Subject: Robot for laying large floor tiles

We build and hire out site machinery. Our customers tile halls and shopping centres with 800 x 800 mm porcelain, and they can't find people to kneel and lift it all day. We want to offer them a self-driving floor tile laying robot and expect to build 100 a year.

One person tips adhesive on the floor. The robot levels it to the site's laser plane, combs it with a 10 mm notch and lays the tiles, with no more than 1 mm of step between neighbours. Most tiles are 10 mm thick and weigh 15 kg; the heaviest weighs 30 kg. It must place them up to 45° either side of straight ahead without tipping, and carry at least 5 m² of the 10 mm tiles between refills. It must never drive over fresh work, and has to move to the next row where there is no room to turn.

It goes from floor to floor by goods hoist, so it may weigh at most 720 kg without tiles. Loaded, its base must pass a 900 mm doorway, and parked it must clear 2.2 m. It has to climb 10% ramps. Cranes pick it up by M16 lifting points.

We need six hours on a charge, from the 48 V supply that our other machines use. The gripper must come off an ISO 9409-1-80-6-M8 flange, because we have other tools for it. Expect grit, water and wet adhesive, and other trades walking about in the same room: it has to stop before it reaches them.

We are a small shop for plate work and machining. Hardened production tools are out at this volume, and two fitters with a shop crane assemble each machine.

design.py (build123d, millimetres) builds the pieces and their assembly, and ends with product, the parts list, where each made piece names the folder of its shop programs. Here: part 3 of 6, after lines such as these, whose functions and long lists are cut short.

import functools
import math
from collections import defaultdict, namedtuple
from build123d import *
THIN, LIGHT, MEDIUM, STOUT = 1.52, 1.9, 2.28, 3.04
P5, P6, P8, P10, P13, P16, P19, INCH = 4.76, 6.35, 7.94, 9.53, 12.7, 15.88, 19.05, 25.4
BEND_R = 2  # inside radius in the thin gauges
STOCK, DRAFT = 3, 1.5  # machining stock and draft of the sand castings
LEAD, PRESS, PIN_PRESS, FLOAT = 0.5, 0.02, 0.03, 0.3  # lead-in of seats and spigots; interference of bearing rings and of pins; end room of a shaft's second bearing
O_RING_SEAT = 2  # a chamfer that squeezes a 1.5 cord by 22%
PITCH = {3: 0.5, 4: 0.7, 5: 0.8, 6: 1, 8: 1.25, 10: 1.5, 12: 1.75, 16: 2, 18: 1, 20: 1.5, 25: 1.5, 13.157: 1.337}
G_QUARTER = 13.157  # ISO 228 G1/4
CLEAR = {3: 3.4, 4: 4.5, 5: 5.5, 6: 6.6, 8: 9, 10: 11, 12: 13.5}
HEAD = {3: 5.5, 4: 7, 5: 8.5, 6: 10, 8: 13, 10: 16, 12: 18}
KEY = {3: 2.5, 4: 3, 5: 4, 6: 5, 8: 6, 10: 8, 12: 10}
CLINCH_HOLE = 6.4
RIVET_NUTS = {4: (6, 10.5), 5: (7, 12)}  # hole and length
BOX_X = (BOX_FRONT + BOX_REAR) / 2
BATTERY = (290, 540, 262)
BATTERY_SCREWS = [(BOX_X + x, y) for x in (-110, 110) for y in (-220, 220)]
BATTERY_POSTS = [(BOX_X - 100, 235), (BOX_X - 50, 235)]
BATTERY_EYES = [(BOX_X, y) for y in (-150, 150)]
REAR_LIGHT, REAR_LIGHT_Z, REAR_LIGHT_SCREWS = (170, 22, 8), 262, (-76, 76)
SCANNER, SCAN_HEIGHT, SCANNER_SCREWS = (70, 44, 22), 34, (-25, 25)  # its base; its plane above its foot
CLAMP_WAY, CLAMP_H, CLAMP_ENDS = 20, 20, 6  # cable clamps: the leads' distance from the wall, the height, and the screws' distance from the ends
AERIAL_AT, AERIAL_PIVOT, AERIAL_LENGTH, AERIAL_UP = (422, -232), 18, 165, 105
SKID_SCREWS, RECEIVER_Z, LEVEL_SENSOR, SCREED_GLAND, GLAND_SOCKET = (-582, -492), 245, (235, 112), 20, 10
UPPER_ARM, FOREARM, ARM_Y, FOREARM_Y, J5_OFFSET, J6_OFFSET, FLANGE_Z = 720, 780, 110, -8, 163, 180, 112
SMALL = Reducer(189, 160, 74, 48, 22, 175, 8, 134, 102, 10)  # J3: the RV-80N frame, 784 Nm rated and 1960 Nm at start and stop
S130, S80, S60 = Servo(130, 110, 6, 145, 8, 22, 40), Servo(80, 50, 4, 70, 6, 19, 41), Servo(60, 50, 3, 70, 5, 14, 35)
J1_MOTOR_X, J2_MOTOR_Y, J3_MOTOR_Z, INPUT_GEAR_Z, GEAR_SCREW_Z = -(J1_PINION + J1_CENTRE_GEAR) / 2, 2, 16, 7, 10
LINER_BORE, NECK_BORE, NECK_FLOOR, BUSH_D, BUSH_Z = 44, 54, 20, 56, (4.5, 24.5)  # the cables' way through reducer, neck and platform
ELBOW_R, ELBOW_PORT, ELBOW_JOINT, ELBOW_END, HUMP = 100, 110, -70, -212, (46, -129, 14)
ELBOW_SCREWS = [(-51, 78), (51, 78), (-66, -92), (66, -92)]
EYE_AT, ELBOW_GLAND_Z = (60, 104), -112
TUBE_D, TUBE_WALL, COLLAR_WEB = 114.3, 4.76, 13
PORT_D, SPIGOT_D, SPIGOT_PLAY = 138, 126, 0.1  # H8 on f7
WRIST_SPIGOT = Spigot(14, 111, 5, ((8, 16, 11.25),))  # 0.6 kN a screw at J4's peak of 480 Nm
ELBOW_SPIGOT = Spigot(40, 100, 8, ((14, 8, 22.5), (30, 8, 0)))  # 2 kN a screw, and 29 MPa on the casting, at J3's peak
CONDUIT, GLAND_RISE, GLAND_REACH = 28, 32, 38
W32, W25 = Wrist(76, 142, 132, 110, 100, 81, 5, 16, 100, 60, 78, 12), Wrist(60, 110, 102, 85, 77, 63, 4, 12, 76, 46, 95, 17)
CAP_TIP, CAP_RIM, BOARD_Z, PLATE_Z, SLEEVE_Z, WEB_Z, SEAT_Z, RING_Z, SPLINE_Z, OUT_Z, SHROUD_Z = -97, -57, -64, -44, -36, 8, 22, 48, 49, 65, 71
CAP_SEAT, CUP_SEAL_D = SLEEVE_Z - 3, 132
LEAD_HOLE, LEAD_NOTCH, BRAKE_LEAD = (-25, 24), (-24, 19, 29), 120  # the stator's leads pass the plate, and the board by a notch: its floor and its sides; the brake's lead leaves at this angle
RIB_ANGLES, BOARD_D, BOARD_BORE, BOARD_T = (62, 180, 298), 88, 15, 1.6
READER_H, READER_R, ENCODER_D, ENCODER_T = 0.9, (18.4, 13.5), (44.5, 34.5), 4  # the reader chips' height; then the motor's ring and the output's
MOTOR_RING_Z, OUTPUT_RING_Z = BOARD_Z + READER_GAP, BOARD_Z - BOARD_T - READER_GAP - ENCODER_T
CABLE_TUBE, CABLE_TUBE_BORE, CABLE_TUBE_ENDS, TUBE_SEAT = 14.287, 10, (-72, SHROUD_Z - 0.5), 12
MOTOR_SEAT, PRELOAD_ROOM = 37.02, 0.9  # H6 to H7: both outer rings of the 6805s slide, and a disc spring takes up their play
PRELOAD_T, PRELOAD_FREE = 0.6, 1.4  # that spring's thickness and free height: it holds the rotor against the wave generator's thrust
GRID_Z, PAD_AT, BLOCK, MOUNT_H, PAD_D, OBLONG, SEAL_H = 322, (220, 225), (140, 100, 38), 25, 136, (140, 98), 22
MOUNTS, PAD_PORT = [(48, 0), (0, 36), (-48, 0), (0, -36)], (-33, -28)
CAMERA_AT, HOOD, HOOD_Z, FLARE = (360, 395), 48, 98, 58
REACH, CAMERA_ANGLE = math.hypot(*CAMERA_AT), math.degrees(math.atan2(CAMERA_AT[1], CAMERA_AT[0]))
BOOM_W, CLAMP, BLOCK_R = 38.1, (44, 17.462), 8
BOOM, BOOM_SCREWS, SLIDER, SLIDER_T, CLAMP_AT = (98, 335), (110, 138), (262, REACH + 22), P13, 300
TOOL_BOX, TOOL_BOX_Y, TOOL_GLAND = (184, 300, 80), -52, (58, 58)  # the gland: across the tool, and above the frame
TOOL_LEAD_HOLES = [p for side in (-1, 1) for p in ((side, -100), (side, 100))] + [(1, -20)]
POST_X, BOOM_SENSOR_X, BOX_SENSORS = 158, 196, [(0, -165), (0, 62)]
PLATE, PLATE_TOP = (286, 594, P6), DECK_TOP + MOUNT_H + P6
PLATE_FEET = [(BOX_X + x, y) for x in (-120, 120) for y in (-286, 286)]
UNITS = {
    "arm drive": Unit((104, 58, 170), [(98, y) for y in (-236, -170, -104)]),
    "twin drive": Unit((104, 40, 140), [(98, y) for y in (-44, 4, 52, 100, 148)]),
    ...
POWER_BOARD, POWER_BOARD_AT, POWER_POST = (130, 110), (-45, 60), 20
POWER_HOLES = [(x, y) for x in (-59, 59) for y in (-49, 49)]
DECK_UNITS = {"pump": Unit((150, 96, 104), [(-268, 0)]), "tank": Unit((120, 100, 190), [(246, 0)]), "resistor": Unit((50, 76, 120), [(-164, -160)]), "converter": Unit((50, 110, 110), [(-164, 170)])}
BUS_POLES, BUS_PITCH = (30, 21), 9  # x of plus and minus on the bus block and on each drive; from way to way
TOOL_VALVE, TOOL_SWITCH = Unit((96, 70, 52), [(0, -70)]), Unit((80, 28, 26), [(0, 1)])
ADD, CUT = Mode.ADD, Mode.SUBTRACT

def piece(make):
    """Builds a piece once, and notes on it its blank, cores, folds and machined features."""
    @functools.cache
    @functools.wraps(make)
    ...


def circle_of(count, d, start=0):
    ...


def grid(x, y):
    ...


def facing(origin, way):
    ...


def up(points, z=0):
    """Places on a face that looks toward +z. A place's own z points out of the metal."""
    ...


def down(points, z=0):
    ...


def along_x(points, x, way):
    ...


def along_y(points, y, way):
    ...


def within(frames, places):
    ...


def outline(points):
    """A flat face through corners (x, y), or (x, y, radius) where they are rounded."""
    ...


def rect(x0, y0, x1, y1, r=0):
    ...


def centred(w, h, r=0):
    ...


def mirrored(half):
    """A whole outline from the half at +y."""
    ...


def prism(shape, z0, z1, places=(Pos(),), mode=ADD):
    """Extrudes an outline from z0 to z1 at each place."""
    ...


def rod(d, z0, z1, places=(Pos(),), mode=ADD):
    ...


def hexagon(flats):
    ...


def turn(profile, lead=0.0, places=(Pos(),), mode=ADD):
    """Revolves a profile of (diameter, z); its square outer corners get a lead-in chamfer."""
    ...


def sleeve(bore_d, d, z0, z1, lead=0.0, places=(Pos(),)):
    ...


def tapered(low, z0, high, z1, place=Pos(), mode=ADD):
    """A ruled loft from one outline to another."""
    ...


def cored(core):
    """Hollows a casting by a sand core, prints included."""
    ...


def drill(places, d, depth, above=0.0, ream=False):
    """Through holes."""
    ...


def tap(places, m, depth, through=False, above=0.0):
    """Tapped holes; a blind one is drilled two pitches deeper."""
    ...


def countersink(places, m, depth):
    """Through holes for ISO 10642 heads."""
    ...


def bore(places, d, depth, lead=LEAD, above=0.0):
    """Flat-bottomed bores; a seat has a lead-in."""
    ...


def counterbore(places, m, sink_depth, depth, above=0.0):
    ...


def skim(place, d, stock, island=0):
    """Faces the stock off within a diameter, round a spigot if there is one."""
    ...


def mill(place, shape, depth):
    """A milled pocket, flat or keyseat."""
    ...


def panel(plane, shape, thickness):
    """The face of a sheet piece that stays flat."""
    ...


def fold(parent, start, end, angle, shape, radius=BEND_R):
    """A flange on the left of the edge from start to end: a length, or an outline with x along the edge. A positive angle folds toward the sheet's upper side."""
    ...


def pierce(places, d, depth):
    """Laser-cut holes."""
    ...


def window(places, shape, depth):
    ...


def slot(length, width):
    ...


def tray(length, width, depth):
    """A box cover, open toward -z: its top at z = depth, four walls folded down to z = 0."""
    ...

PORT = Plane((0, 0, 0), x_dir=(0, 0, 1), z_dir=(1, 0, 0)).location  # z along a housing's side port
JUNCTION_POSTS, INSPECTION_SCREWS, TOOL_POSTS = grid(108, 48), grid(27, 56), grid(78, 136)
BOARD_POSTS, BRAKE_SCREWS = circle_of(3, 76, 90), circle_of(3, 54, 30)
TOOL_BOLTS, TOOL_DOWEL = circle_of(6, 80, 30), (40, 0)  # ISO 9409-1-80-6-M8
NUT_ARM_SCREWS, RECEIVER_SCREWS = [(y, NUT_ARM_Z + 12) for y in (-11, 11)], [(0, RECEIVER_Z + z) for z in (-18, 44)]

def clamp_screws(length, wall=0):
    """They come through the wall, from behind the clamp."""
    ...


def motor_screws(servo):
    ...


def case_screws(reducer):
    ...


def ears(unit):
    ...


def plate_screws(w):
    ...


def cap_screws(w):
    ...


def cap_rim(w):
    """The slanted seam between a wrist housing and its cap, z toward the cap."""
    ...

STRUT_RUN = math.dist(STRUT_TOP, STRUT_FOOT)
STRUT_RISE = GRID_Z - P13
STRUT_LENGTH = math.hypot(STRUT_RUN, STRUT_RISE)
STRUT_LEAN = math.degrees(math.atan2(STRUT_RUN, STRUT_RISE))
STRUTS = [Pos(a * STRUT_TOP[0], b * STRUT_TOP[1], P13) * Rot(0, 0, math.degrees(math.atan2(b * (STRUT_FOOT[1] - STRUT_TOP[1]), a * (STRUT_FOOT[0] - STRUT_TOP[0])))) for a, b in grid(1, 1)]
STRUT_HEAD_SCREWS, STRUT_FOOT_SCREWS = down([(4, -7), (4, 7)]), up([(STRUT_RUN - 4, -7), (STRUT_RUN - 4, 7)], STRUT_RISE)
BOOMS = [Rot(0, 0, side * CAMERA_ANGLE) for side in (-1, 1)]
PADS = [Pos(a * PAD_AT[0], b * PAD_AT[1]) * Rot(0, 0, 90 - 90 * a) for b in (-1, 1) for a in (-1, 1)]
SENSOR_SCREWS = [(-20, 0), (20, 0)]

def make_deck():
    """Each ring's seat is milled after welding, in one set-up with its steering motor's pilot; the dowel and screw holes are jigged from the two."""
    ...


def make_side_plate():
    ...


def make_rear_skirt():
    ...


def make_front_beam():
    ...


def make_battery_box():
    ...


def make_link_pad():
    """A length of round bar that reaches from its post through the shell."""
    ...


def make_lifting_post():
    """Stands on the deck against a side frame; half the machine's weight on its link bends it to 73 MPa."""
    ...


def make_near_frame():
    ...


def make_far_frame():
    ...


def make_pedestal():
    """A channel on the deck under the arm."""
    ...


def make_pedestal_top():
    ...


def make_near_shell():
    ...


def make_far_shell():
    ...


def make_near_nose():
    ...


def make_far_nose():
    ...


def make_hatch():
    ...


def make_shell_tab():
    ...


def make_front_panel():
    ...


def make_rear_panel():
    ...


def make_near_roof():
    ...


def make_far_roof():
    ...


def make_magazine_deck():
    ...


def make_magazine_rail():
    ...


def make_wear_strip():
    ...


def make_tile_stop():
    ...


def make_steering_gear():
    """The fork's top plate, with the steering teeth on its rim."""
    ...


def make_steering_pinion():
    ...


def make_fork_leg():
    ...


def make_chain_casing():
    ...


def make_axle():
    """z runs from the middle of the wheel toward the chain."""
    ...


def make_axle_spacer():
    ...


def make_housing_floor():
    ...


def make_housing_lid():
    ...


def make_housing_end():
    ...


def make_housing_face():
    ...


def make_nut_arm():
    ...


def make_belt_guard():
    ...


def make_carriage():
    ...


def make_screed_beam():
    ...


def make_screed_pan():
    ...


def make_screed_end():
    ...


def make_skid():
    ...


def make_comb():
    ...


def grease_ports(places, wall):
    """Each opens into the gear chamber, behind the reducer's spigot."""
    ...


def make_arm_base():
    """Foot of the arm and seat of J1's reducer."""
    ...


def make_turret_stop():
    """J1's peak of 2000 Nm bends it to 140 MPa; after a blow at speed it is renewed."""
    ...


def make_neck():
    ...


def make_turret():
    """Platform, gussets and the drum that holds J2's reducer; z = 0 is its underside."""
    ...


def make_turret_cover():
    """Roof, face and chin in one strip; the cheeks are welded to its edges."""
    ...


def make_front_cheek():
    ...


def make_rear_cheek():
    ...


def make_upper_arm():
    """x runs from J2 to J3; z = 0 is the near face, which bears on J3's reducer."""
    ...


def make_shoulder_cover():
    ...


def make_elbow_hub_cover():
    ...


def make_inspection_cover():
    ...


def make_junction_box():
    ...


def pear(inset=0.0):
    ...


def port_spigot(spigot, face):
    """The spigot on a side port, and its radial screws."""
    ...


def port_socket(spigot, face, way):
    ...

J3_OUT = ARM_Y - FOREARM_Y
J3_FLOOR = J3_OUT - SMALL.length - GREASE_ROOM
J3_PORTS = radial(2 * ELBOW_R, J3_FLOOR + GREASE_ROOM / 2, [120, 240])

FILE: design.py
@piece
def make_elbow():
    """z is J3's axis toward the upper arm, x the forearm's."""
    seat, rear, front, port_end = J3_OUT - SMALL.seat, ELBOW_JOINT - STOCK, J3_OUT - 6 + STOCK, ELBOW_PORT + ELBOW_SPIGOT.length + STOCK
    port_bore = ELBOW_SPIGOT.bore
    with BuildPart(mode=Mode.PRIVATE) as core:
        turn([(0, rear - 45), (172, rear - 45), (176, rear), (176, J3_MOTOR_Z - 2, 3), (104, J3_MOTOR_Z - 2), (104, J3_FLOOR + STOCK),
              (SMALL.pilot - 6, J3_FLOOR + STOCK, 3), (SMALL.pilot - 6, seat + STOCK), (SMALL.od - 4, seat + STOCK, 3), (SMALL.od - 4, front), (SMALL.od - 8, front + 45), (0, front + 45)])
        turn([(0, 94), (port_bore, 94, 3), (port_bore, port_end), (port_bore - 4, port_end + 40), (0, port_end + 40)], places=[PORT])
        prism(slot(56, 76), 70, 95, [PORT * Pos(-16, 0)])
    with BuildPart(mode=Mode.PRIVATE) as flange:
        prism(pear(), rear - 5, rear + 25)
        prism([(0, rear - 1), (150, rear + 2), (150, rear + 14), (0, rear + 17), (-150, rear + 14), (-150, rear + 2)], -150, 150, [Plane.YZ.location], Mode.INTERSECT)
    with BuildPart() as elbow:
        turn([(0, rear + 2), (2 * ELBOW_R, rear + 2), (2 * ELBOW_R, front - 1), (SMALL.od - 4, front), (0, front)])
        turn([(0, 0), (PORT_D - 2, 0), (PORT_D - 2, ELBOW_R + 2), (PORT_D, ELBOW_R + 4), (PORT_D, port_end - 1), (port_bore, port_end), (0, port_end)], places=[PORT])
        add(flange.part)
        turn([(0, 0), (34, 0), (26, EYE_AT[1], 2), (0, EYE_AT[1])], places=along_y([(EYE_AT[0], 0)], 0, 1))
        cored(core.part)
        skim(down([(0, 0)], ELBOW_JOINT)[0], 310, STOCK + 2)
        skim(Pos(0, 0, front - STOCK), 204, STOCK)
        bore(up([(0, 0)], front - STOCK), SMALL.od + 1.5, front - STOCK - seat, 0)
        bore(up([(0, 0)], seat), SMALL.pilot, seat - J3_FLOOR, O_RING_SEAT)
        bore(down([(0, 0)], J3_MOTOR_Z - 2), 169, 2, 0, above=1)
        bore(down([(0, 0)], J3_MOTOR_Z), S130.pilot, J3_FLOOR - J3_MOTOR_Z, O_RING_SEAT)
        port_spigot(ELBOW_SPIGOT, ELBOW_PORT)
        tap(up(case_screws(SMALL), seat), SMALL.m, 20)
        tap(down(motor_screws(S130), J3_MOTOR_Z), S130.m, 16)
        tap(down(ELBOW_SCREWS[:2], ELBOW_JOINT), 5, 12)
        tap(down(ELBOW_SCREWS[2:], ELBOW_JOINT), 5, 14, True)
        tap(along_y([(EYE_AT[0], 0)], EYE_AT[1], 1), 8, 16)
        grease_ports(J3_PORTS, ELBOW_R - SMALL.pilot / 2 + 1)
    return elbow.part


COVER_DEPTH = ELBOW_JOINT - ELBOW_END
COVER_TAPER = COVER_DEPTH * math.tan(math.radians(1.2))
ELBOW_GLAND = Pos(0, HUMP[1] - HUMP[2], ELBOW_JOINT) * Rot(1.2, 0, 0) * facing((0, 0, ELBOW_GLAND_Z - ELBOW_JOINT), (0, -1, 0))


@piece
def make_elbow_cover():
    wall, ear = 5, ELBOW_JOINT - 10
    grooves = [Pos(x, y) * Rot(0, 0, math.degrees(math.atan2(y, x)) if y > 0 else 270 + math.copysign(70, x)) for x, y in ELBOW_SCREWS]
    groove = lambda r: [(-r, -r, r), (30, -r), (30, r), (-r, r, r)]
    with BuildPart(mode=Mode.PRIVATE) as room:
        tapered(pear(wall - 0.1), ELBOW_JOINT + STOCK, pear(wall + COVER_TAPER), ELBOW_END + wall)
        fillet(room.edges().group_by(Axis.Z)[0], 2)
        turn([(0, ELBOW_JOINT), (112, ELBOW_JOINT), (106, ELBOW_JOINT + 50), (0, ELBOW_JOINT + 50)])
        for place in grooves:
            tapered(groove(6 + wall), ELBOW_JOINT + STOCK + 2, groove(6 + wall + COVER_TAPER), ELBOW_END, place, CUT)
    with BuildPart() as cover:
        tapered(pear(-COVER_TAPER * STOCK / COVER_DEPTH), ELBOW_JOINT + STOCK, pear(COVER_TAPER), ELBOW_END)
        fillet(cover.edges().group_by(Axis.Z)[0], 3)
        for place in grooves:
            tapered(groove(6), ear, groove(6 + COVER_TAPER), ELBOW_END - 1, place, CUT)
        cored(room.part)
        skim(Pos(0, 0, ELBOW_JOINT), 310, STOCK)
        drill(up(ELBOW_SCREWS, ELBOW_JOINT), CLEAR[5], 10)
        tap([ELBOW_GLAND], 25, wall + 0.5, True, above=0.5)
    return cover.part


def tube_collar(spigot):
    """Its socket is bored and its holes are drilled after welding, in line with those of the other collar."""
    plug, rough, floor, end = TUBE_D - 2 * TUBE_WALL - 0.3, SPIGOT_D - 2, spigot.length + 0.5, spigot.length + COLLAR_WEB
    with BuildPart() as collar:
        turn([(rough, 0), (PORT_D, 0), (PORT_D, end - 4), (PORT_D - 8, end), (plug, end), (plug, end + 20), (plug - 10, end + 20), (plug - 10, floor), (rough, floor)], LEAD)
        bore(down([(0, 0)]), SPIGOT_D, floor)
        port_socket(spigot, 0, 1)
    return collar.part


@piece
def make_elbow_collar():
    return tube_collar(ELBOW_SPIGOT)


@piece
def make_forearm_collar():
    return tube_collar(WRIST_SPIGOT)


TUBE_START = ELBOW_PORT + ELBOW_SPIGOT.length + COLLAR_WEB
TUBE_LENGTH = FOREARM - W32.port - WRIST_SPIGOT.length - COLLAR_WEB - TUBE_START


@piece
def make_forearm_tube():
    with BuildPart() as tube:
        sleeve(TUBE_D - 2 * TUBE_WALL, TUBE_D, 0, TUBE_LENGTH)
    return tube.part


@piece
def make_band_clamp(reach):
    with BuildPart() as clamp:
        sleeve(TUBE_D, TUBE_D + 1.6, -7, 7)
        prism(rect(TUBE_D / 2 + 0.5, -9, TUBE_D / 2 + 13, 9, 2), -7, 7)
        rod(8, TUBE_D / 2 + 10, reach - 16, [PORT])
        sleeve(30, 36, -5, 5, places=[Pos(reach, 0) * Rot(90 if reach > 120 else 0, 0, 0)])
    return clamp.part


@piece
def make_eyebolt():
    with BuildPart() as eye:  # DIN 580 M8
        turn([(0, -13), (8, -13), (8, 0), (20, 0), (16, 7), (0, 7)])
        add(Pos(0, 0, 22) * Rot(90, 0, 0) * Solid.make_torus(15, 3.5))
    return eye.part


# ---------------------------------------------------------------- wrist modules
def wrist_housing(w):
    rear, front, port_end = CAP_RIM - w.r * math.tan(math.radians(w.slant)) - STOCK, SHROUD_Z + STOCK, w.port + WRIST_SPIGOT.length + STOCK
    inner, throat, port_bore = 2 * w.r - 11, min(PORT_D, 2 * w.r - 8), WRIST_SPIGOT.bore
    flare = [(throat, w.r - 2), (PORT_D, w.r + 14)] if throat < PORT_D else []
    with BuildPart(mode=Mode.PRIVATE) as port_room:
        turn([(0, 0.55 * w.r), (throat - 14, 0.55 * w.r), (throat - 14, w.r - 4), (port_bore, w.port - 2), (port_bore, port_end), (port_bore - 4, port_end + 35), (0, port_end + 35)], places=[PORT])
        turn([(0, SLEEVE_Z - 4), (2 * w.sleeve + 2, SLEEVE_Z - 4), (2 * w.sleeve + 2, WEB_Z - 3), (2 * w.r + 1, WEB_Z - 3), (2 * w.r + 1, front), (0, front)], mode=CUT)
    with BuildPart(mode=Mode.PRIVATE) as core:
        turn([(0, rear - 35), (inner - 4, rear - 35), (inner, rear), (inner, WEB_Z - 2, 3), (2 * w.sleeve, WEB_Z - 2, 3), (2 * w.sleeve, SLEEVE_Z - STOCK), (w.stator - 5, SLEEVE_Z - STOCK), (w.stator - 5, -STOCK),
              (w.stator - 12, -STOCK), (w.stator - 12, WEB_Z - 2, 2), (27, WEB_Z - 2), (27, SEAT_Z + STOCK), (w.gear - 5, SEAT_Z + STOCK, 2), (w.gear - 5, front), (w.gear - 9, front + 35), (0, front + 35)])
        prism(rect(w.sleeve - 2, -6, w.r, 6), SLEEVE_Z - STOCK, WEB_Z, [Rot(0, 0, a) for a in RIB_ANGLES], CUT)
        add(port_room.part)
    with BuildPart() as housing:
        turn([(0, rear), (inner, rear), (2 * w.r, rear + 1), (2 * w.r, front - 1), (w.gear - 5, front), (0, front)])
        turn([(0, 0), (throat, 0), *flare, (PORT_D, port_end - 1), (port_bore, port_end), (0, port_end)], places=[PORT])
        cored(core.part)
        skim(Pos(0, 0, SHROUD_Z), 2 * w.r + 2, STOCK)
        bore(up([(0, 0)], SHROUD_Z), w.gear, SHROUD_Z - SEAT_Z)
        bore(down([(0, 0)], rear), inner + 3, SLEEVE_Z - rear, 0)
        bore(down([(0, 0)], SLEEVE_Z), w.stator, -SLEEVE_Z)
        bore(down([(0, 0)]), w.stator - 8, WEB_Z, 0)
        bore(down([(0, 0)], WEB_Z), MOTOR_SEAT, 7)  # seat of a 6805
        bore(up([(0, 0)], SEAT_Z), 33, 7, 0)
        skim(cap_rim(w), 2 * w.r + 8, 45)
        port_spigot(WRIST_SPIGOT, w.port)
        tap(up(circle_of(8, w.ring_circle, 22.5), SEAT_Z), w.m, 10.5)
        tap(down(plate_screws(w) + cap_screws(w), SLEEVE_Z), 3, 8)
    return housing.part


@piece
def make_wrist_housing():
    return wrist_housing(W32)


@piece
def make_hand_housing():
    return wrist_housing(W25)


def wrist_cap(w):
    """A moulded dome with three screw wells."""
    d, wells = 2 * w.r, up(cap_screws(w))
    at = lambda z: d + (z - CAP_RIM) * 2 * math.tan(math.radians(0.75))
    dome = lambda wall: [(0, CAP_TIP + wall), (d - 30 - wall, CAP_TIP + wall, 8 - wall), (at(CAP_TIP + 15) - 2 * wall, CAP_TIP + 15 + wall / 2, 16 - wall), (at(SLEEVE_Z) - 2 * wall, SLEEVE_Z), (0, SLEEVE_Z)]
    with BuildPart(mode=Mode.PRIVATE) as pillars:
        turn([(0, CAP_TIP), (10.4, CAP_TIP), (9, SLEEVE_Z), (0, SLEEVE_Z)], places=wells)
        turn(dome(1), mode=Mode.INTERSECT)
    with BuildPart() as cap:
        turn(dome(0))
        turn(dome(2.5), mode=CUT)
        rod(300, -80, 0, [cap_rim(w)], CUT)
        add(pillars.part)
        turn([(0, CAP_TIP), (7.2, CAP_TIP), (6, CAP_SEAT), (CLEAR[3], CAP_SEAT), (CLEAR[3], SLEEVE_Z), (0, SLEEVE_Z)], places=wells, mode=CUT)
    return cap.part


@piece
def make_wrist_cap():
    return wrist_cap(W32)


@piece
def make_hand_cap():
    return wrist_cap(W25)


SPRING_Z = SLEEVE_Z - 4 - PRELOAD_ROOM


@piece
def make_preload_spring():
    """Drawn at its free height, into the outer ring that it presses."""
    with BuildPart() as spring:
        turn([(31.5, 0), (36.6, PRELOAD_FREE - PRELOAD_T), (36.6, PRELOAD_FREE), (31.5, PRELOAD_T)])
    return spring.part


def bearing_plate(w):
    """Closes the motor and carries brake and board."""
    d, pilot = 2 * w.sleeve - 1.2, w.stator - 0.03
    with BuildPart() as plate:
        turn([(30, PLATE_Z), (d, PLATE_Z), (d, SLEEVE_Z), (pilot, SLEEVE_Z), (pilot, SLEEVE_Z + 3), (MOTOR_SEAT, SLEEVE_Z + 3), (MOTOR_SEAT, SPRING_Z), (30, SPRING_Z)], LEAD)
        drill(down(plate_screws(w), PLATE_Z), CLEAR[3], SLEEVE_Z - PLATE_Z)
        drill(down([LEAD_HOLE], PLATE_Z), 6, 11)
        tap(down(BRAKE_SCREWS, PLATE_Z), 3, 11, True)
        tap(down(BOARD_POSTS, PLATE_Z), 3, 5)
    return plate.part


@piece
def make_wrist_plate():
    return bearing_plate(W32)


@piece
def make_hand_plate():
    return bearing_plate(W25)


SHAFT_FLAT, WAVE_Z, JOURNAL = 11, 51, 25.01  # the journals are ground to k5
SHAFT_SEATS = ((-41, SLEEVE_Z + 3), (WEB_Z, WEB_Z + 9))


def flatted_bore(z0, z1):
    with BuildSketch(mode=Mode.PRIVATE) as hole:
        Circle(12)
        add(outline(rect(SHAFT_FLAT, -12, 13, 12)), mode=CUT)
    prism(hole.face(), z0, z1, mode=CUT)


@piece
def make_rotor_shaft():
    with BuildPart() as shaft:
        turn([(17.99, MOTOR_RING_Z), (23.98, MOTOR_RING_Z), (23.98, -41), (JOURNAL, -41), (JOURNAL, SLEEVE_Z + 3), (28.45, SLEEVE_Z + 3), (28.45, 0), (31.5, 0), (31.5, 5), (28.45, 5), (28.45, WEB_Z), (JOURNAL, WEB_Z), (JOURNAL, WEB_Z + 8), (24.8, WEB_Z + 10), (24.8, WAVE_Z), (23.98, WAVE_Z), (23.98, 63), (16, 63),
              (16, MOTOR_RING_Z + 4), (17.99, MOTOR_RING_Z + 4)], 0.3)  # the seat of the 6701 that carries the cable tube
        flat = Plane((13, 0, 0), x_dir=(0, 0, 1), z_dir=(1, 0, 0)).location
        mill(flat, rect(WAVE_Z, -25, 85, 25), 13 - SHAFT_FLAT + 0.02)
        mill(flat, rect(-85, -25, PLATE_Z, 25), 13 - SHAFT_FLAT + 0.02)
    return shaft.part


@piece
def make_stator(w):
    gap = 0.58 * w.stator + 1
    with BuildPart() as stator:
        turn([(gap, -30), (gap + 3, -30), (gap + 3, -32.5), (w.stator - 11, -32.5), (w.stator - 11, -30), (w.stator - 0.06, -30), (w.stator - 0.06, 0), (w.stator - 11, 0), (w.stator - 11, 5, 2), (gap + 3, 5, 2), (gap + 3, 0), (gap, 0)])
    return stator.part


@piece
def make_rotor(w):
    with BuildPart() as rotor:
        sleeve(28.5, 0.58 * w.stator, -30, 0, LEAD)
    return rotor.part


@piece
def make_flexspline(w):
    with BuildPart() as hat:
        turn([(w.flex - 1.6, SEAT_Z + 1), (w.gear - 24, SEAT_Z + 1), (w.gear - 24, SEAT_Z), (w.gear - 0.04, SEAT_Z), (w.gear - 0.04, SEAT_Z + 3), (w.gear - 24, SEAT_Z + 3), (w.gear - 24, SEAT_Z + 1.8), (w.flex, SEAT_Z + 1.8), (w.flex, 63), (w.flex - 1.6, 63)])
        drill(up(circle_of(8, w.ring_circle, 22.5), SEAT_Z + 3), CLEAR[w.m], 3)
    return hat.part


@piece
def make_circular_spline(w):
    with BuildPart() as spline:
        sleeve(w.flex + 0.1, w.spline - 0.03, SPLINE_Z, OUT_Z, LEAD)
        drill(up(spline_screws(w), OUT_Z), CLEAR[w.m], OUT_Z - SPLINE_Z)
    return spline.part


def spline_screws(w):
    return circle_of(w.count, w.spline_circle, 180 / w.count)


@piece
def make_wave_generator(w):
    with BuildPart() as wave:
        turn([(0, WAVE_Z), (w.flex - 1.7, WAVE_Z), (w.flex - 1.7, 63), (w.flex - 20, 63), (w.flex - 20, 58), (34, 58), (34, 63), (0, 63)], 0.3)
        turn([(0, WAVE_Z), (24.6, WAVE_Z), (24, WAVE_Z + 0.3), (0, WAVE_Z + 0.3)], mode=CUT)
        prism(rect(SHAFT_FLAT, -6, 13, 6), WAVE_Z, WAVE_Z + 1)
        flatted_bore(WAVE_Z, 63)
    return wave.part


def roller_race(w, play):
    d = w.spline + 4 + play
    return [(d, 33), (d + 6, 36.5), (d, 40)]


@piece
def make_roller_outer(w):
    with BuildPart() as ring:
        turn([(w.spline + 4.1, SEAT_Z + 3), *roller_race(w, 0.1), (w.spline + 4.1, RING_Z), (w.gear - 0.04, RING_Z), (w.gear - 0.04, SEAT_Z + 3)], LEAD)
        drill(up(circle_of(8, w.ring_circle, 22.5), RING_Z), CLEAR[w.m], RING_Z - SEAT_Z - 3)
    return ring.part


@piece
def make_roller_inner(w):
    with BuildPart() as ring:
        turn([(w.spline + 4, SEAT_Z + 4), *roller_race(w, 0), (w.spline + 4, SPLINE_Z), (w.flex + 6, SPLINE_Z), (w.flex + 6, SEAT_Z + 4)], LEAD)
        tap(up(spline_screws(w), SPLINE_Z), w.m, 14)
    return ring.part


@piece
def make_output_cup():
    face = J5_OFFSET - W32.port
    floor = face - WRIST_SPIGOT.length - 0.5
    with BuildPart() as cup:
        turn([(TUBE_SEAT, OUT_Z), (W32.spline, OUT_Z), (W32.spline, OUT_Z - 3), (CUP_SEAL_D, OUT_Z - 3), (CUP_SEAL_D, SHROUD_Z + 0.5), (PORT_D, SHROUD_Z + 0.5), (PORT_D, face), (SPIGOT_D, face), (SPIGOT_D, floor), (TUBE_SEAT, floor)], LEAD)
        drill(up(spline_screws(W32), floor), CLEAR[5], floor - OUT_Z)
        port_socket(WRIST_SPIGOT, face, -1)
    return cup.part


@piece
def make_tool_flange():
    """ISO 9409-1-80-6-M8."""
    with BuildPart() as flange:
        turn([(TUBE_SEAT, OUT_Z), (W25.spline, OUT_Z), (W25.spline, OUT_Z - 3), (100, OUT_Z - 3), (100, 90), (96, 90), (96, 94), (100, 94), (100, FLANGE_Z), (50, FLANGE_Z), (50, FLANGE_Z - 6), (44, FLANGE_Z - 6), (44, SHROUD_Z - 0.5), (TUBE_SEAT, SHROUD_Z - 0.5)], LEAD)
        counterbore(up(spline_screws(W25), FLANGE_Z), 4, 38, FLANGE_Z - OUT_Z)
        tap(up(TOOL_BOLTS, FLANGE_Z), 8, 15)
        bore(up([TOOL_DOWEL], FLANGE_Z), 8, 10, 0.3)
    return flange.part


@piece
def make_cable_tube():
    """Turns with the output and carries its encoder ring: one end butts on the output, the other runs in a bearing in the rotor shaft."""
    (rear, front), journal, step = CABLE_TUBE_ENDS, TUBE_SEAT - 0.03, MOTOR_RING_Z + 6
    with BuildPart() as tube:
        turn([(CABLE_TUBE_BORE, rear), (journal, rear), (journal, step), (CABLE_TUBE, step), (CABLE_TUBE, OUT_Z), (journal, OUT_Z), (journal, front), (CABLE_TUBE_BORE, front)], 0.3)
    return tube.part


@piece
def make_lip_seal(shaft, seat, width):
    """Its lip is drawn 0.4 under the shaft, and its rubber case 0.2 over the seat."""
    with BuildPart() as seal:
        turn([(seat + 0.2, 0), (seat + 0.2, width), (shaft + 1.6, width), (shaft - 0.4, 0.6 * width), (shaft + 1.6, 0)])
    return seal.part


@piece
def make_brake():
    with BuildPart() as brake:
        turn([(30, PLATE_Z), (62, PLATE_Z), (62, PLATE_Z - 12), (30, PLATE_Z - 12), (30, PLATE_Z - 8), (44, PLATE_Z - 8), (44, PLATE_Z - 4), (30, PLATE_Z - 4)], 0.3)
        drill(up(BRAKE_SCREWS, PLATE_Z), CLEAR[3], 12)
    return brake.part


@piece
def make_brake_disc():
    with BuildPart() as disc:
        rod(29, PLATE_Z - 11, PLATE_Z - 1)
        rod(43, PLATE_Z - 7.9, PLATE_Z - 4.1)
        flatted_bore(PLATE_Z - 11, PLATE_Z)
    return disc.part


@piece
def make_encoder_ring(bore_d, d):
    with BuildPart() as ring:
        sleeve(bore_d, d, 0, ENCODER_T, 0.3)
    return ring.part


@piece
def make_wrist_board():
    with BuildPart() as board:
        rod(BOARD_D, 0, BOARD_T)
        rod(BOARD_BORE, 0, BOARD_T, mode=CUT)
        rod(3.2, 0, BOARD_T, up([(x, -y) for x, y in BOARD_POSTS]), CUT)
        prism(rect(-BOARD_D, -LEAD_NOTCH[2], LEAD_NOTCH[0], -LEAD_NOTCH[1], 2), 0, BOARD_T, mode=CUT)
    return board.part


# ---------------------------------------------------------------- gripper
@piece
def make_top_plate():
    ear = [(Rot(0, 0, CAMERA_ANGLE) * Pos(x, y)).position for x, y in ((104, -19), (152, -19), (152, 19), (100, 19))]
    with BuildPart() as plate:
        panel(Plane.XY, mirrored([(BOOM_SENSOR_X + 36, 24, 8), (84, 24, 10), *((p.X, p.Y, 6) for p in ear), (40, 84, 10), (-78, 84, 12)]), P13)
        bore(up([(0, 0)], P13), 50, P13)
        drill(up(TOOL_BOLTS, P13), CLEAR[8], P13)
        drill(up([TOOL_DOWEL], P13), 8 - PIN_PRESS, P13, ream=True)
        drill([p * Rot(180, 0, 0) for p in within(STRUTS, STRUT_HEAD_SCREWS)], CLEAR[6], P13)
        drill(within(Pos(BOOM_SENSOR_X, 0), up(SENSOR_SCREWS, P13)), CLEAR[4], P13)
        tap(within(BOOMS, up([(r, 0) for r in BOOM_SCREWS], P13)) + up([(-66, 0)], P13), 6, P13, True)
    return plate.part


@piece
def make_centring_ring():
    with BuildPart() as ring:
        sleeve(42, 49.98, -6, 8, LEAD)
    return ring.part


STRUT_AXES = Rot(0, STRUT_LEAN, 0)


@piece
def make_strut():
    length, cut = STRUT_LENGTH, INCH / 2 * STRUT_RUN / STRUT_RISE
    with BuildPart() as strut:
        prism([(-INCH / 2, -cut), (INCH / 2, cut), (INCH / 2, length + cut), (-INCH / 2, length - cut)], -INCH / 2, INCH / 2, [Plane.XZ.location])
        tap(within(STRUT_AXES.inverse(), STRUT_HEAD_SCREWS + STRUT_FOOT_SCREWS), 6, 14)
    return strut.part


@piece
def make_gripper_frame():
    (x, y), (length, width, _) = PAD_AT, BLOCK
    x0, x1, y0, y1 = x - length / 2 - 4, x + length / 2 + 4, y - width / 2 - 2, y + width / 2 + 2
    half = [(POST_X + 27, 30, 8), (104, 30, 10), (104, y0, 14), (x1, y0, 8), (x1, y1, 8), (x0, y1, 8), (x0 - 40, y + 8, 20), (40 - x0, y + 8, 20), (-x0, y1, 8), (-x1, y1, 8), (-x1, y0, 8), (-104, y0, 14)]
    with BuildPart() as frame:
        panel(Plane.XY.offset(GRID_Z), mirrored(half), P8)
        under = GRID_Z + P8
        window(up([(a, b) for a in (-42, 42) for b in (-128, -18, 20, 108, 150)], under), slot(58, 22), P8)
        window(up([(a, b) for a in (-120, 120) for b in (-204, 204)], under), slot(34, 14), P8)
        pierce(up([(POST_X, 0)], under), 24, P8)
        pierce(up(BOX_SENSORS, under), 16, P8)
        drill(within(PADS, up(MOUNTS, under)), CLEAR[6], P8)
        countersink([p * Pos(0, 0, P8) for p in within(STRUTS, STRUT_FOOT_SCREWS)], 6, P8)
        drill(within([Pos(*p) for p in BOX_SENSORS], up(SENSOR_SCREWS, under)) + up([(POST_X + a, a) for a in (-15, 15)], under), CLEAR[4], P8)
        tap(within(Pos(0, TOOL_BOX_Y), up(TOOL_POSTS, under)), 5, P8, True)
        tap(up(ears(TOOL_VALVE) + ears(TOOL_SWITCH), under), 4, P8, True)
    return frame.part


@piece
def make_pad_block():
    with BuildPart() as block:
        prism(centred(*BLOCK[:2], BLOCK_R), 0, BLOCK[2])
        bore(up([(0, 0)], BLOCK[2]), 52, BLOCK[2] - 4, 0)  # room for the vibrator
        drill(up(MOUNTS, BLOCK[2]), CLEAR[6], BLOCK[2])
    return block.part


def pad_plate(shape):
    """Its vacuum side is at z = P13; only the port goes through."""
    with BuildPart() as plate:
        panel(Plane.XY, shape, P13)
        tap(down(MOUNTS + [(0, 0)]), 6, 7.5)
        tap(down([PAD_PORT]), G_QUARTER, P13, True)
    return plate.part


@piece
def make_round_pad():
    return pad_plate(Face(Wire.make_circle(PAD_D / 2)))


@piece
def make_oblong_pad():
    return pad_plate(centred(*OBLONG, 22))


@piece
def make_round_seal():
    with BuildPart() as seal:
        turn([(PAD_D - 26, 0), (PAD_D - 4, 0), (PAD_D - 8, SEAL_H - 10), (PAD_D + 6, SEAL_H - 3), (PAD_D + 6, SEAL_H), (PAD_D - 8, SEAL_H), (PAD_D - 26, SEAL_H - 10)])
    return seal.part


@piece
def make_oblong_seal():
    with BuildPart() as seal:
        prism(centred(OBLONG[0] - 2, OBLONG[1] - 2, 21), 0, SEAL_H)
        prism(centred(OBLONG[0] - 24, OBLONG[1] - 24, 10), 0, SEAL_H, mode=CUT)
    return seal.part


@piece
def make_rubber_mount():
    """A stud below, a tapped hole above."""
    with BuildPart() as mount:
        turn([(0, -6.5), (6, -6.5), (6, 0), (20, 0), (20, 3), (17, MOUNT_H / 2, 20), (20, MOUNT_H - 3), (20, MOUNT_H), (0, MOUNT_H)])
        tap(up([(0, 0)], MOUNT_H), 6, 11)
    return mount.part


@piece
def make_vibrator():
    with BuildPart() as vibrator:
        turn([(0, -6.5), (6, -6.5), (6, 0), (44, 0), (44, 22), (38, 22), (38, 54, 3), (0, 54)], LEAD)
    return vibrator.part


@piece
def make_push_fitting():
    with BuildPart() as fitting:
        turn([(0, 19), (14, 19, 3), (14, 5), (G_QUARTER, 5), (G_QUARTER, -8), (6, -8), (6, 14), (0, 14)])
        prism(hexagon(16), 0, 5)
        rod(13, 0, 17, along_x([(0, 12)], 0, 1))
        rod(6, -8, 14, mode=CUT)
        rod(8, 2, 17, along_x([(0, 12)], 0, 1), CUT)
    return fitting.part


TOOL_GLAND_AT = Plane((TOOL_BOX[0] / 2, TOOL_BOX_Y - TOOL_GLAND[0], TOOL_GLAND[1]), x_dir=(0, 0, 1), z_dir=(1, 0, 0)).location
TOOL_GROMMETS = [facing((side * TOOL_BOX[0] / 2, y, 22), (side, 0, 0)) for side, y in TOOL_LEAD_HOLES]


@piece
def make_tool_box():
    with BuildPart() as box:
        tray(*TOOL_BOX)
        pierce(up(TOOL_POSTS, TOOL_BOX[2] + THIN), CLEAR[5], THIN)
        pierce([TOOL_GLAND_AT], 25.4, THIN)
        pierce(TOOL_GROMMETS, 20, THIN)
    return box.part

@piece
def make_boom():
    with BuildPart() as boom:
        prism(rect(BOOM[0], -BOOM_W / 2, BOOM[1], BOOM_W / 2), 0, P13)
        counterbore(up([(r, 0) for r in BOOM_SCREWS], P13), 6, 6.5, P13)
        tap(up([(CLAMP_AT, -13), (CLAMP_AT, 13)], P13), 5, P13, True)
    return boom.part


@piece
def make_boom_slider():
    with BuildPart() as slider:
        prism(rect(SLIDER[0], -P16 / 2, SLIDER[1], P16 / 2), 0, SLIDER_T)
        tap(up([(REACH, 0)], SLIDER_T), 6, SLIDER_T, True)
    return slider.part


@piece
def make_boom_clamp():
    with BuildPart() as clamp:
        prism(centred(CLAMP[0], BOOM_W), 1, 1 + CLAMP[1])
        mill(down([(0, 0)], 1)[0], centred(80, P16 + 0.2), SLIDER_T - 1)
        drill(down([(0, -13), (0, 13)], 1), CLEAR[5], CLAMP[1])
    return clamp.part


@piece
def make_camera_channel():
    """Open toward -x; its lid is at z = 0."""
    half, bend = HOOD / 2 - BEND_R - LIGHT, BEND_R + LIGHT
    with BuildPart() as channel:
        back = panel(Plane((HOOD / 2 - LIGHT, 0, 0), x_dir=(0, 1, 0), z_dir=(1, 0, 0)), rect(-half, bend, half, HOOD_Z + P13), LIGHT)
        fold(back, (half - 1, bend), (1 - half, bend), -90, HOOD - bend - 6)
        fold(back, (half, HOOD_Z + P13), (half, bend + 1), -90, HOOD - bend)
        fold(back, (-half, bend + 1), (-half, HOOD_Z + P13), -90, HOOD - bend)
        pierce(down([(0, 0)]), CLEAR[6], LIGHT)
        pierce(along_x([(0, 26), (0, 50)], HOOD / 2, 1), CLEAR[3], LIGHT)
    return channel.part


@piece
def make_camera_hood():
    half, angle = 27, 68
    spread = FLARE * math.cos(math.radians(angle))
    with BuildPart() as hood:
        base = panel(Plane.XY, centred(2 * half, 2 * half), THIN)
        corners = rect(-half, -half, half, half)
        for end, start in zip(corners, [*corners[1:], corners[0]]):
            (a, b), width = (tuple(Vector(*p) + (Vector(*q) - Vector(*p)).normalized())[:2] for p, q in ((start, end), (end, start))), 2 * half - 2
            fold(base, a, b, angle, [(0, 0), (width, 0), (width + 2.6, 3), (width + 1.5 + spread, FLARE - 3), (-1.5 - spread, FLARE - 3), (-2.6, 3)])
        pierce(up([(0, 0)], THIN), 34, THIN)
        pierce(up([(-21.5, 0)], THIN), 4, THIN)
    return hood.part


@piece
def make_camera():
    with BuildPart() as camera:
        prism(centred(HOOD - 2 * LIGHT, 29, 2), 16, 60)
        turn([(0, 60), (26, 60), (26, 66), (30, 66), (30, 102), (24, 102), (24, 99), (0, 99)], LEAD)
        tap(along_x([(0, 26), (0, 50)], HOOD / 2 - LIGHT, 1), 3, 6)
    return camera.part


@piece
def make_ring_light():
    with BuildPart() as light:
        turn([(34, 0), (52, 0), (58, 14), (44, 14)])
    return light.part


@piece
def make_post_camera():
    with BuildPart() as camera:
        prism(centred(44, 44, 4), 0, 150)
        window(along_y([(0, 95)], -22, -1), slot(80, 8), 1)
        rod(22, 0, 3, mode=CUT)
        tap(down([(a, -a) for a in (-15, 15)]), 4, 10)
    return camera.part


@piece
def make_height_sensor():
    """Stands on its tapped face, z = 0."""
    with BuildPart() as sensor:
        prism(centred(56, 36, 3), 0, 62)
        rod(12, 0, 2, mode=CUT)
        rod(12, 60, 62, mode=CUT)
        tap(down(SENSOR_SCREWS), 4, 10)
    return sensor.part


# ---------------------------------------------------------------- electrics and fittings
@piece
def make_battery():
    with BuildPart() as battery:
        prism(centred(*BATTERY[:2], 8), 0, BATTERY[2])
        chamfer(battery.edges().group_by(Axis.Z)[0], 5)
        tap(up([(x - BOX_X, y) for x, y in BATTERY_EYES], BATTERY[2]), 8, 16)
        rod(22, BATTERY[2], BATTERY[2] + 16, up([(x - BOX_X, y) for x, y in BATTERY_POSTS]))
        tap(down([(x - BOX_X, y) for x, y in BATTERY_SCREWS]), 8, 15)
    return battery.part


@piece
def make_electrical_plate():
    length, width, t = PLATE
    with BuildPart() as plate:
        panel(Plane.XY, rect(BOX_X - length / 2, -width / 2, BOX_X + length / 2, width / 2, 8), t)
        window([Pos(BOX_X - 75, BATTERY_POSTS[0][1], t)], slot(76, 24), t)
        drill(up(PLATE_FEET, t), CLEAR[6], t)
        tap(up([p for unit in UNITS.values() for p in ears(unit)], t), 4, t, True)
        tap(within(Pos(*POWER_BOARD_AT), up(POWER_HOLES, t)), 3, t, True)
    return plate.part


@piece
def make_unit(size):
    """A cased unit with two fixing ears, cooling ribs, and its plugs on top."""
    length, width, height = size
    with BuildPart() as unit:
        prism(centred(length, width, 2), 0, height - 10)
        prism(centred(length * 0.7, min(width - 8, 24), 1), height - 10, height)
        prism(centred(length + 24, 16, 3), 0, 3)
        if height > 80:
            prism(centred(4, 8), 10, height - 20, up([(x * length / 7, -width / 2) for x in range(-2, 3)]), CUT)
        drill(up([(side * (length / 2 + 6), 0) for side in (-1, 1)], 3), CLEAR[4], 3)
    return unit.part


@piece
def make_bus_block():
    """Two bars; each of the ten ways has its fuse and its pair of terminals."""
    length, width, height = UNITS["bus"].size
    with BuildPart() as block:
        prism(centred(length, width, 2), 0, height - 10)
        prism(rect(BUS_POLES[1] - 6, 1 - width / 2, BUS_POLES[0] + 6, width / 2 - 1, 1), height - 10, height)
        prism(centred(30, BUS_PITCH - 1, 1), height - 10, height - 2, up([(-6, BUS_PITCH * (k - 4.5)) for k in range(10)]))
        prism(rect(-48, -40, -28, 40, 2), height - 10, height)
        prism(centred(length + 24, 16, 3), 0, 3)
        drill(up([(side * (length / 2 + 6), 0) for side in (-1, 1)], 3), CLEAR[4], 3)
    return block.part


@piece
def make_cable_clamp(length, ways):
    """A split strain-relief bar with its back at y = 0; ways: the place and diameter of each lead."""
    with BuildPart() as clamp:
        prism(rect(-length / 2, 0, length / 2, CLAMP_WAY + max(d for _, d in ways) / 2 + 5, 2), -CLAMP_H / 2, CLAMP_H / 2)
        for x, d in ways:
            rod(d + 0.1, -CLAMP_H, CLAMP_H, up([(x, CLAMP_WAY)]), CUT)
        tap(clamp_screws(length), 5, 9)
    return clamp.part


@piece
def make_cable_bush():
    """Grips each lead where it enters the turret."""
    low, high = BUSH_Z
    with BuildPart() as bush:
        turn([(0, low - 3), (BUSH_D + 6, low - 3), (BUSH_D + 6, low), (BUSH_D, low), (BUSH_D, high), (BUSH_D + 3, high), (BUSH_D, high + 3), (0, high + 3)])
        for lead in J1_LEADS:
            rod(lead.d + 0.1, 0, high + 3, up([lead.in_bore]), CUT)
    return bush.part


@piece
def make_vacuum_tank():
    length, d, height = DECK_UNITS["tank"].size
    with BuildPart() as tank:
        turn([(0, 3), (d, 3, 8), (d, height - 14, 22), (24, height - 14), (24, height), (0, height)])
        prism(centred(length + 24, 50, 6), 0, 4)
        bore(up([(side * (length / 2 + 6), 0) for side in (-1, 1)], 4), 10, 1, 0)
        drill(up([(side * (length / 2 + 6), 0) for side in (-1, 1)], 3), CLEAR[4], 3)
    return tank.part


@piece
def make_power_board():
    with BuildPart() as board:
        prism(centred(*POWER_BOARD), 0, BOARD_T)
        rod(3.2, 0, BOARD_T, up(POWER_HOLES), CUT)
    return board.part


def panel_thread(length=12):
    """M25 x 1.5, behind the panel's face at z = 0."""
    return [(0, -length), (25, -length), (25, 0)]


@piece
def make_elbow_gland():
    bend = lambda d: Solid.revolve(Face(Wire.make_circle(d / 2)), 90, Axis((GLAND_RISE, 0, 0), (0, 1, 0)))
    mouth = along_x([(0, GLAND_RISE)], 0, 1)
    with BuildPart() as gland:
        turn([*panel_thread(10), (0, 0)], LEAD)
        add(bend(33))
        rod(35, GLAND_RISE, GLAND_REACH, mouth)
        add(bend(27), mode=CUT)
        rod(35, 0, 2)
        rod(21, -10, 2, mode=CUT)
        rod(CONDUIT + 1, GLAND_RISE, GLAND_REACH, mouth, CUT)
    return gland.part


@piece
def make_conduit_gland(m, stud):
    """Grips the screed's 16 conduit."""
    with BuildPart() as gland:
        turn([(14, -stud), (m, -stud), (m, 0), (24, 0), (24, SCREED_GLAND, 3), (16.4, SCREED_GLAND), (16.4, 4), (14, 4)])
        prism(hexagon(m + 4), 0, 5)
        rod(14, 0, 5, mode=CUT)
    return gland.part


@piece
def make_panel_nut():
    with BuildPart() as nut:
        prism(hexagon(30), 0, 5)
        rod(25, 0, 5, mode=CUT)
    return nut.part


@piece
def make_lamp():
    with BuildPart() as lamp:
        turn([*panel_thread(), (52, 0), (52, 12), (56, 12), (56, 46, 27), (0, 46)])
    return lamp.part


@piece
def make_stop_button():
    with BuildPart() as button:
        turn([*panel_thread(34), (38, 0), (38, 8), (22, 8), (22, 14), (42, 14), (42, 26, 8), (0, 26)])
    return button.part


@piece
def make_reset_button():
    with BuildPart() as button:
        turn([*panel_thread(34), (32, 0), (32, 8, 1.5), (24, 8), (24, 7), (0, 7)])
    return button.part


@piece
def make_isolator():
    with BuildPart() as switch:
        turn([*panel_thread(34), (48, 0), (48, 8, 3), (0, 8)])
        prism(slot(12, 42), 8, 24)
    return switch.part


@piece
def make_charge_socket():
    with BuildPart() as socket:
        turn([*panel_thread(26), (44, 0), (44, 6), (54, 6), (54, 22, 3), (40, 22), (40, 21), (0, 21)])
    return socket.part


@piece
def make_aerial():
    with BuildPart() as aerial:
        turn([(0, -8), (12, -8), (12, 0), (24, 0), (22, 9), (0, 9)])
        for x in (-9, 4.1):
            prism([(-6, 9), (6, 9), (6, AERIAL_PIVOT + 6, 6), (-6, AERIAL_PIVOT + 6, 6)], x, x + 4.9, [Plane.YZ.location])
        rod(4, -9, 9, along_x([(0, AERIAL_PIVOT)], 0, 1))
    return aerial.part


@piece
def make_aerial_whip():
    """Folded down along its +y; its pivot is the x axis."""
    with BuildPart() as whip:
        prism(rect(-6, -6, 16, 6, 5.9), -4, 4, [Plane.YZ.location])
        turn([(0, 11), (13, 11), (16, 30), (16, AERIAL_LENGTH, 5), (0, AERIAL_LENGTH)], places=along_y([(0, 0)], 0, 1))
        rod(4.1, -5, 5, along_x([(0, 0)], 0, 1), CUT)
    return whip.part


@piece
def make_side_sensor():
    with BuildPart() as sensor:
        turn([(0, -38), (15, -38), (15, -12), (18, -12), (18, 0), (22, 0), (22, 3, 1.5), (16, 3), (16, 2.5), (0, 2.5)])
    return sensor.part


@piece
def make_rear_light():
    length, width, height = REAR_LIGHT
    with BuildPart() as light:
        prism(slot(length, width), 0, 3)
        prism(centred(length - 32, width - 2, 6), 3, height)
        drill(up([(x, 0) for x in REAR_LIGHT_SCREWS], 3), CLEAR[4], 3)
    return light.part


@piece
def make_display():
    with BuildPart() as display:
        prism(centred(248, 140, 8), 0, 12)
        prism(centred(206, 112, 2), 11, 12, mode=CUT)
        tap(down(grid(112, 58)), 4, 7.5)
    return display.part


@piece
def make_fan():
    with BuildPart() as fan:
        prism(centred(60, 60, 4), 0, 25)
        rod(57, 0, 25, mode=CUT)
        rod(26, 2, 23)
        prism(rect(8, -4, 28.6, 4), 4, 6, [Rot(0, 0, a) * Pos(0, 0, 8) * Rot(35, 0, 0) for a in range(0, 360, 72)])
        prism(centred(58, 2), 23, 25, up([(0, y) for y in range(-20, 21, 8)]))  # the inner guard
        tap(down(grid(25, 25)), 4, 25, True)
    return fan.part


@piece
def make_scanner():
    """It sweeps the plane square to z."""
    base = SCANNER[2]
    with BuildPart() as scanner:
        prism(centred(*SCANNER[:2], 8), 0, base)
        turn([(0, base), (42, base), (38, 2 * SCAN_HEIGHT - base, 8), (0, 2 * SCAN_HEIGHT - base)])
        tap(down([(x, 0) for x in SCANNER_SCREWS]), 4, 9)
    return scanner.part


@piece
def make_laser_receiver():
    with BuildPart() as receiver:
        prism(rect(-52, -54, 52, 56, 4), 0, 34)
        prism(rect(-9, -54, 9, 56), 24, 34, mode=CUT)
        prism(rect(-3, -10, 3, 36), 24, 32)
        drill(up([(y, z - RECEIVER_Z) for y, z in RECEIVER_SCREWS], 24), CLEAR[4], 24)
    return receiver.part


@piece
def make_level_sensor():
    with BuildPart() as sensor:
        prism(centred(54, 22, 4), 0, 3)
        prism(centred(26, 50, 4), 0, 18)
        drill(up(SENSOR_SCREWS, 3), CLEAR[4], 3)
    return sensor.part


@piece
def make_grommet(hole, wall, way):
    with BuildPart() as grommet:
        turn([(way, -wall - 2), (hole + 3, -wall - 2), (hole + 3, -wall), (hole, -wall), (hole, 0), (hole + 6, 0), (hole + 6, 5, 2), (way, 5)])
    return grommet.part


@piece
def make_conduit_clip():
    with BuildPart() as clip:
        turn([(0, -9), (6, -9), (6, 0), (14, 0), (14, 8), (0, 8)])
        sleeve(30, 35, -6, 6, places=along_x([(0, 23.5)], 0, 1))
    return clip.part


@piece
def make_grease_nipple():
    with BuildPart() as nipple:  # DIN 71412 A
        turn([(0, -7), (6, -7), (6, 1), (5, 5), (4.4, 8), (6.5, 9.5), (3, 12), (0, 12)])
        prism(hexagon(7), 1, 4.5)
    return nipple.part


# ---------------------------------------------------------------- standard parts
@piece
def make_screw(kind, m, length):
    """ISO 4762 cap, ISO 7380 button, ISO 10642 countersunk or ISO 4026 set screw."""
    shank = [(0, -length), (m - PITCH[m], -length), (m, -length + PITCH[m] / 2)]
    head, top = {"ISO4762": ([(m, 0), (HEAD[m], 0), (HEAD[m], 0.9 * m), (HEAD[m] - 0.2 * m, m)], m),
                 "ISO7380": ([(m, 0), (min(1.9 * m, 1.75 * m + (m < 6)), 0), (min(1.9 * m, 1.75 * m + (m < 6)), 0.1 * m), (1.5 * m, 0.38 * m), (0.85 * m, 0.55 * m)], 0.55 * m),
                 "ISO10642": ([(m, -0.62 * m), (2.24 * m, 0)], 0), "ISO4026": ([(m, 0)], 0)}[kind]
    with BuildPart() as screw:
        turn([*shank, *head, (0, top)])
        prism(hexagon(KEY[m] if kind == "ISO4762" else m * (0.5 if kind == "ISO4026" else 0.62)), top - 0.4 * m, top, mode=CUT)
    return screw.part


@piece
def make_clinch_nut():
    with BuildPart() as nut:
        turn([(5, -0.9), (CLINCH_HOLE, -0.9), (CLINCH_HOLE, 0), (8.7, 0), (8.7, 2), (5, 2)])
    return nut.part


@piece
def make_nut(m):
    with BuildPart() as nut:
        prism(hexagon(1.5 * m), 0, m / 2)
        rod(m, 0, m / 2, mode=CUT)
    return nut.part


@piece
def make_lock_nut():
    with BuildPart() as nut:  # ISO 7040 M5
        prism(hexagon(8), 0, 4.7)
        turn([(5, 4.7), (7.5, 4.7), (6.4, 6.2), (5, 6.2)])
        rod(5, 0, 5, mode=CUT)
    return nut.part


@piece
def make_rivet_nut(m):
    """A thin-head blind rivet nut, flush at z = 0; the bulge that setting raises behind the wall is left off."""
    d, length = RIVET_NUTS[m]
    with BuildPart() as nut:
        turn([(m + 0.6, 0), (d, 0), (d, -length), (m, -length), (m, 1.3 * m - length), (m + 0.6, 1.3 * m - length)])
    return nut.part


@piece
def make_post(m, length, stud):
    """A hexagon spacer with a stud below and a tapped hole above."""
    with BuildPart() as post:
        prism(hexagon({3: 5.5, 5: 8}[m]), 0, length)
        rod(m, -stud, 0)
        tap(up([(0, 0)], length), m, 2.4 * m)
    return post.part


@piece
def make_dowel(d, length):
    with BuildPart() as dowel:
        turn([(0, 0), (d, 0), (d, length), (0, length)], 0.6)
    return dowel.part


@piece
def make_ring(bore_d, d, width):
    """A washer or a socket."""
    with BuildPart() as ring:
        sleeve(bore_d, d, 0, width, 0.3)
    return ring.part


@piece
def make_bearing_ring(seat, split, width):
    middle = width / 2
    with BuildPart() as ring:
        turn([(seat, 0), (split, 0), (split, middle - 1), (split + 1.4, middle), (split, middle + 1), (split, width), (seat, width)], 0.3)
    return ring.part


@piece
def make_o_ring(bore_d):
    with BuildPart() as ring:
        add(Solid.make_torus(bore_d / 2 + 0.75, 0.75))
    return ring.part


# ---------------------------------------------------------------- the pieces
TEAL, GRAPHITE, SLATE, BLACK, GREY = "#45d3d6 paint", "#3b3e46 paint", "#4d525c paint", "#2b2d31 paint", "#a9adae paint"
S235, DC01, C45, STAINLESS, IRON = "mild steel S235", "steel DC01", "steel C45", "stainless steel 304", "ductile iron"
AL, AL_SHEET, AL_CAST = "aluminium 6061-T6", "aluminium 5052-H32", "aluminium A356"
Made = namedtuple("Made", "make material finish")
Bought = namedtuple("Bought", "make sizes name grams finish threads material", defaults=(None, None, (), None))


def male(d, z0, z1):
    return [{"male": True, "d": d, "pitch": PITCH[d], "from": [0, 0, z0], "to": [0, 0, z1]}]


def female(d, z0, z1):
    return [{"male": False, "d": d, "pitch": PITCH[d], "from": [0, 0, z0], "to": [0, 0, z1]}]


MADE = {
    "Deck": Made(make_deck, S235, BLACK), "Side plate": Made(make_side_plate, S235, BLACK), "Rear skirt": Made(make_rear_skirt, S235, BLACK),
    "Front beam": Made(make_front_beam, S235, BLACK), "Battery box": Made(make_battery_box, S235, BLACK), "Link pad": Made(make_link_pad, S235, BLACK), "Lifting post": Made(make_lifting_post, S235, BLACK),
    "Near frame": Made(make_near_frame, S235, BLACK), "Far frame": Made(make_far_frame, S235, BLACK),
    "Pedestal": Made(make_pedestal, S235, BLACK), "Pedestal top": Made(make_pedestal_top, S235, BLACK),
    "Near shell": Made(make_near_shell, DC01, TEAL), "Far shell": Made(make_far_shell, DC01, TEAL), "Near nose": Made(make_near_nose, DC01, TEAL), "Far nose": Made(make_far_nose, DC01, TEAL),
    "Hatch": Made(make_hatch, DC01, TEAL), "Shell tab": Made(make_shell_tab, DC01, TEAL), "Front panel": Made(make_front_panel, DC01, BLACK), "Rear panel": Made(make_rear_panel, DC01, "#74787e paint"),
    "Near roof": Made(make_near_roof, DC01, GRAPHITE), "Far roof": Made(make_far_roof, DC01, GRAPHITE),
    "Magazine deck": Made(make_magazine_deck, S235, BLACK), "Magazine rail": Made(make_magazine_rail, S235, BLACK),
    "Wear strip": Made(make_wear_strip, "acetal (POM)", "black plastic"), "Tile stop": Made(make_tile_stop, "acetal (POM)", "black plastic"),
    "Electrical plate": Made(make_electrical_plate, AL, "aluminium"), "Power board": Made(make_power_board, "FR4", "green plastic"),
    "Steering gear": Made(make_steering_gear, C45, "blackened steel"), "Steering pinion": Made(make_steering_pinion, C45, "blackened steel"),
    "Fork leg": Made(make_fork_leg, S235, GREY), "Chain casing": Made(make_chain_casing, AL, GREY), "Axle": Made(make_axle, C45, "blackened steel"), "Axle spacer": Made(make_axle_spacer, C45, "blackened steel"),
    "Housing floor": Made(make_housing_floor, AL, "aluminium"), "Housing lid": Made(make_housing_lid, AL, "aluminium"), "Housing end": Made(make_housing_end, AL, "aluminium"),
    "Housing face": Made(make_housing_face, AL, "aluminium"), "Nut arm": Made(make_nut_arm, AL, "aluminium"), "Carriage": Made(make_carriage, AL, "aluminium"), "Belt guard": Made(make_belt_guard, DC01, BLACK),
    "Screed beam": Made(make_screed_beam, STAINLESS, "stainless steel"), "Screed pan": Made(make_screed_pan, STAINLESS, "stainless steel"), "Screed end": Made(make_screed_end, STAINLESS, "stainless steel"),
    "Comb": Made(make_comb, STAINLESS, "stainless steel"), "Skid": Made(make_skid, "acetal (POM)", "black plastic"),
    "Arm base": Made(make_arm_base, IRON, GRAPHITE), "Turret stop": Made(make_turret_stop, "structural steel S355", "#5d626a paint"), "Neck": Made(make_neck, C45, "#5d626a paint"), "Turret": Made(make_turret, IRON, GRAPHITE),
    "Turret cover": Made(make_turret_cover, DC01, SLATE), "Front cheek": Made(make_front_cheek, DC01, SLATE), "Rear cheek": Made(make_rear_cheek, DC01, SLATE),
    "Upper arm": Made(make_upper_arm, AL_CAST, GRAPHITE), "Shoulder cover": Made(make_shoulder_cover, AL_SHEET, GRAPHITE),
    "Elbow hub cover": Made(make_elbow_hub_cover, AL_SHEET, GRAPHITE), "Inspection cover": Made(make_inspection_cover, AL_SHEET, GRAPHITE), "Junction box": Made(make_junction_box, DC01, SLATE),
    "Elbow": Made(make_elbow, AL_CAST, GRAPHITE), "Elbow cover": Made(make_elbow_cover, AL_CAST, GRAPHITE),
    "Forearm collar": Made(make_forearm_collar, AL, GRAPHITE), "Forearm tube": Made(make_forearm_tube, AL, GRAPHITE),
    "Wrist housing": Made(make_wrist_housing, AL_CAST, GRAPHITE), "Hand housing": Made(make_hand_housing, AL_CAST, GRAPHITE),
    "Wrist cap": Made(make_wrist_cap, "ABS", "#4cc3d9 plastic"), "Hand cap": Made(make_hand_cap, "ABS", "#4cc3d9 plastic"),
    "Wrist plate": Made(make_wrist_plate, AL, "aluminium"), "Hand plate": Made(make_hand_plate, AL, "aluminium"), "Rotor shaft": Made(make_rotor_shaft, "alloy steel 42CrMo4", "blackened steel"),
    "Output cup": Made(make_output_cup, AL, GRAPHITE), "Tool flange": Made(make_tool_flange, AL, "aluminium"), "Cable tube": Made(make_cable_tube, AL, "aluminium"), "Wrist board": Made(make_wrist_board, "FR4", "green plastic"),
    "Top plate": Made(make_top_plate, AL, "aluminium"), "Centring ring": Made(make_centring_ring, AL, "aluminium"), "Strut": Made(make_strut, AL, "aluminium"), "Gripper frame": Made(make_gripper_frame, AL, "aluminium"),
    "Pad block": Made(make_pad_block, "acetal (POM)", "black plastic"), "Round pad": Made(make_round_pad, AL, "aluminium"), "Oblong pad": Made(make_oblong_pad, AL, "aluminium"),
    "Tool box": Made(make_tool_box, AL_SHEET, "aluminium"), "Boom": Made(make_boom, AL, "aluminium"), "Boom slider": Made(make_boom_slider, AL, "aluminium"), "Boom clamp": Made(make_boom_clamp, AL, "aluminium"),
    "Camera channel": Made(make_camera_channel, AL_SHEET, "aluminium"), "Camera hood": Made(make_camera_hood, AL_SHEET, "aluminium"),
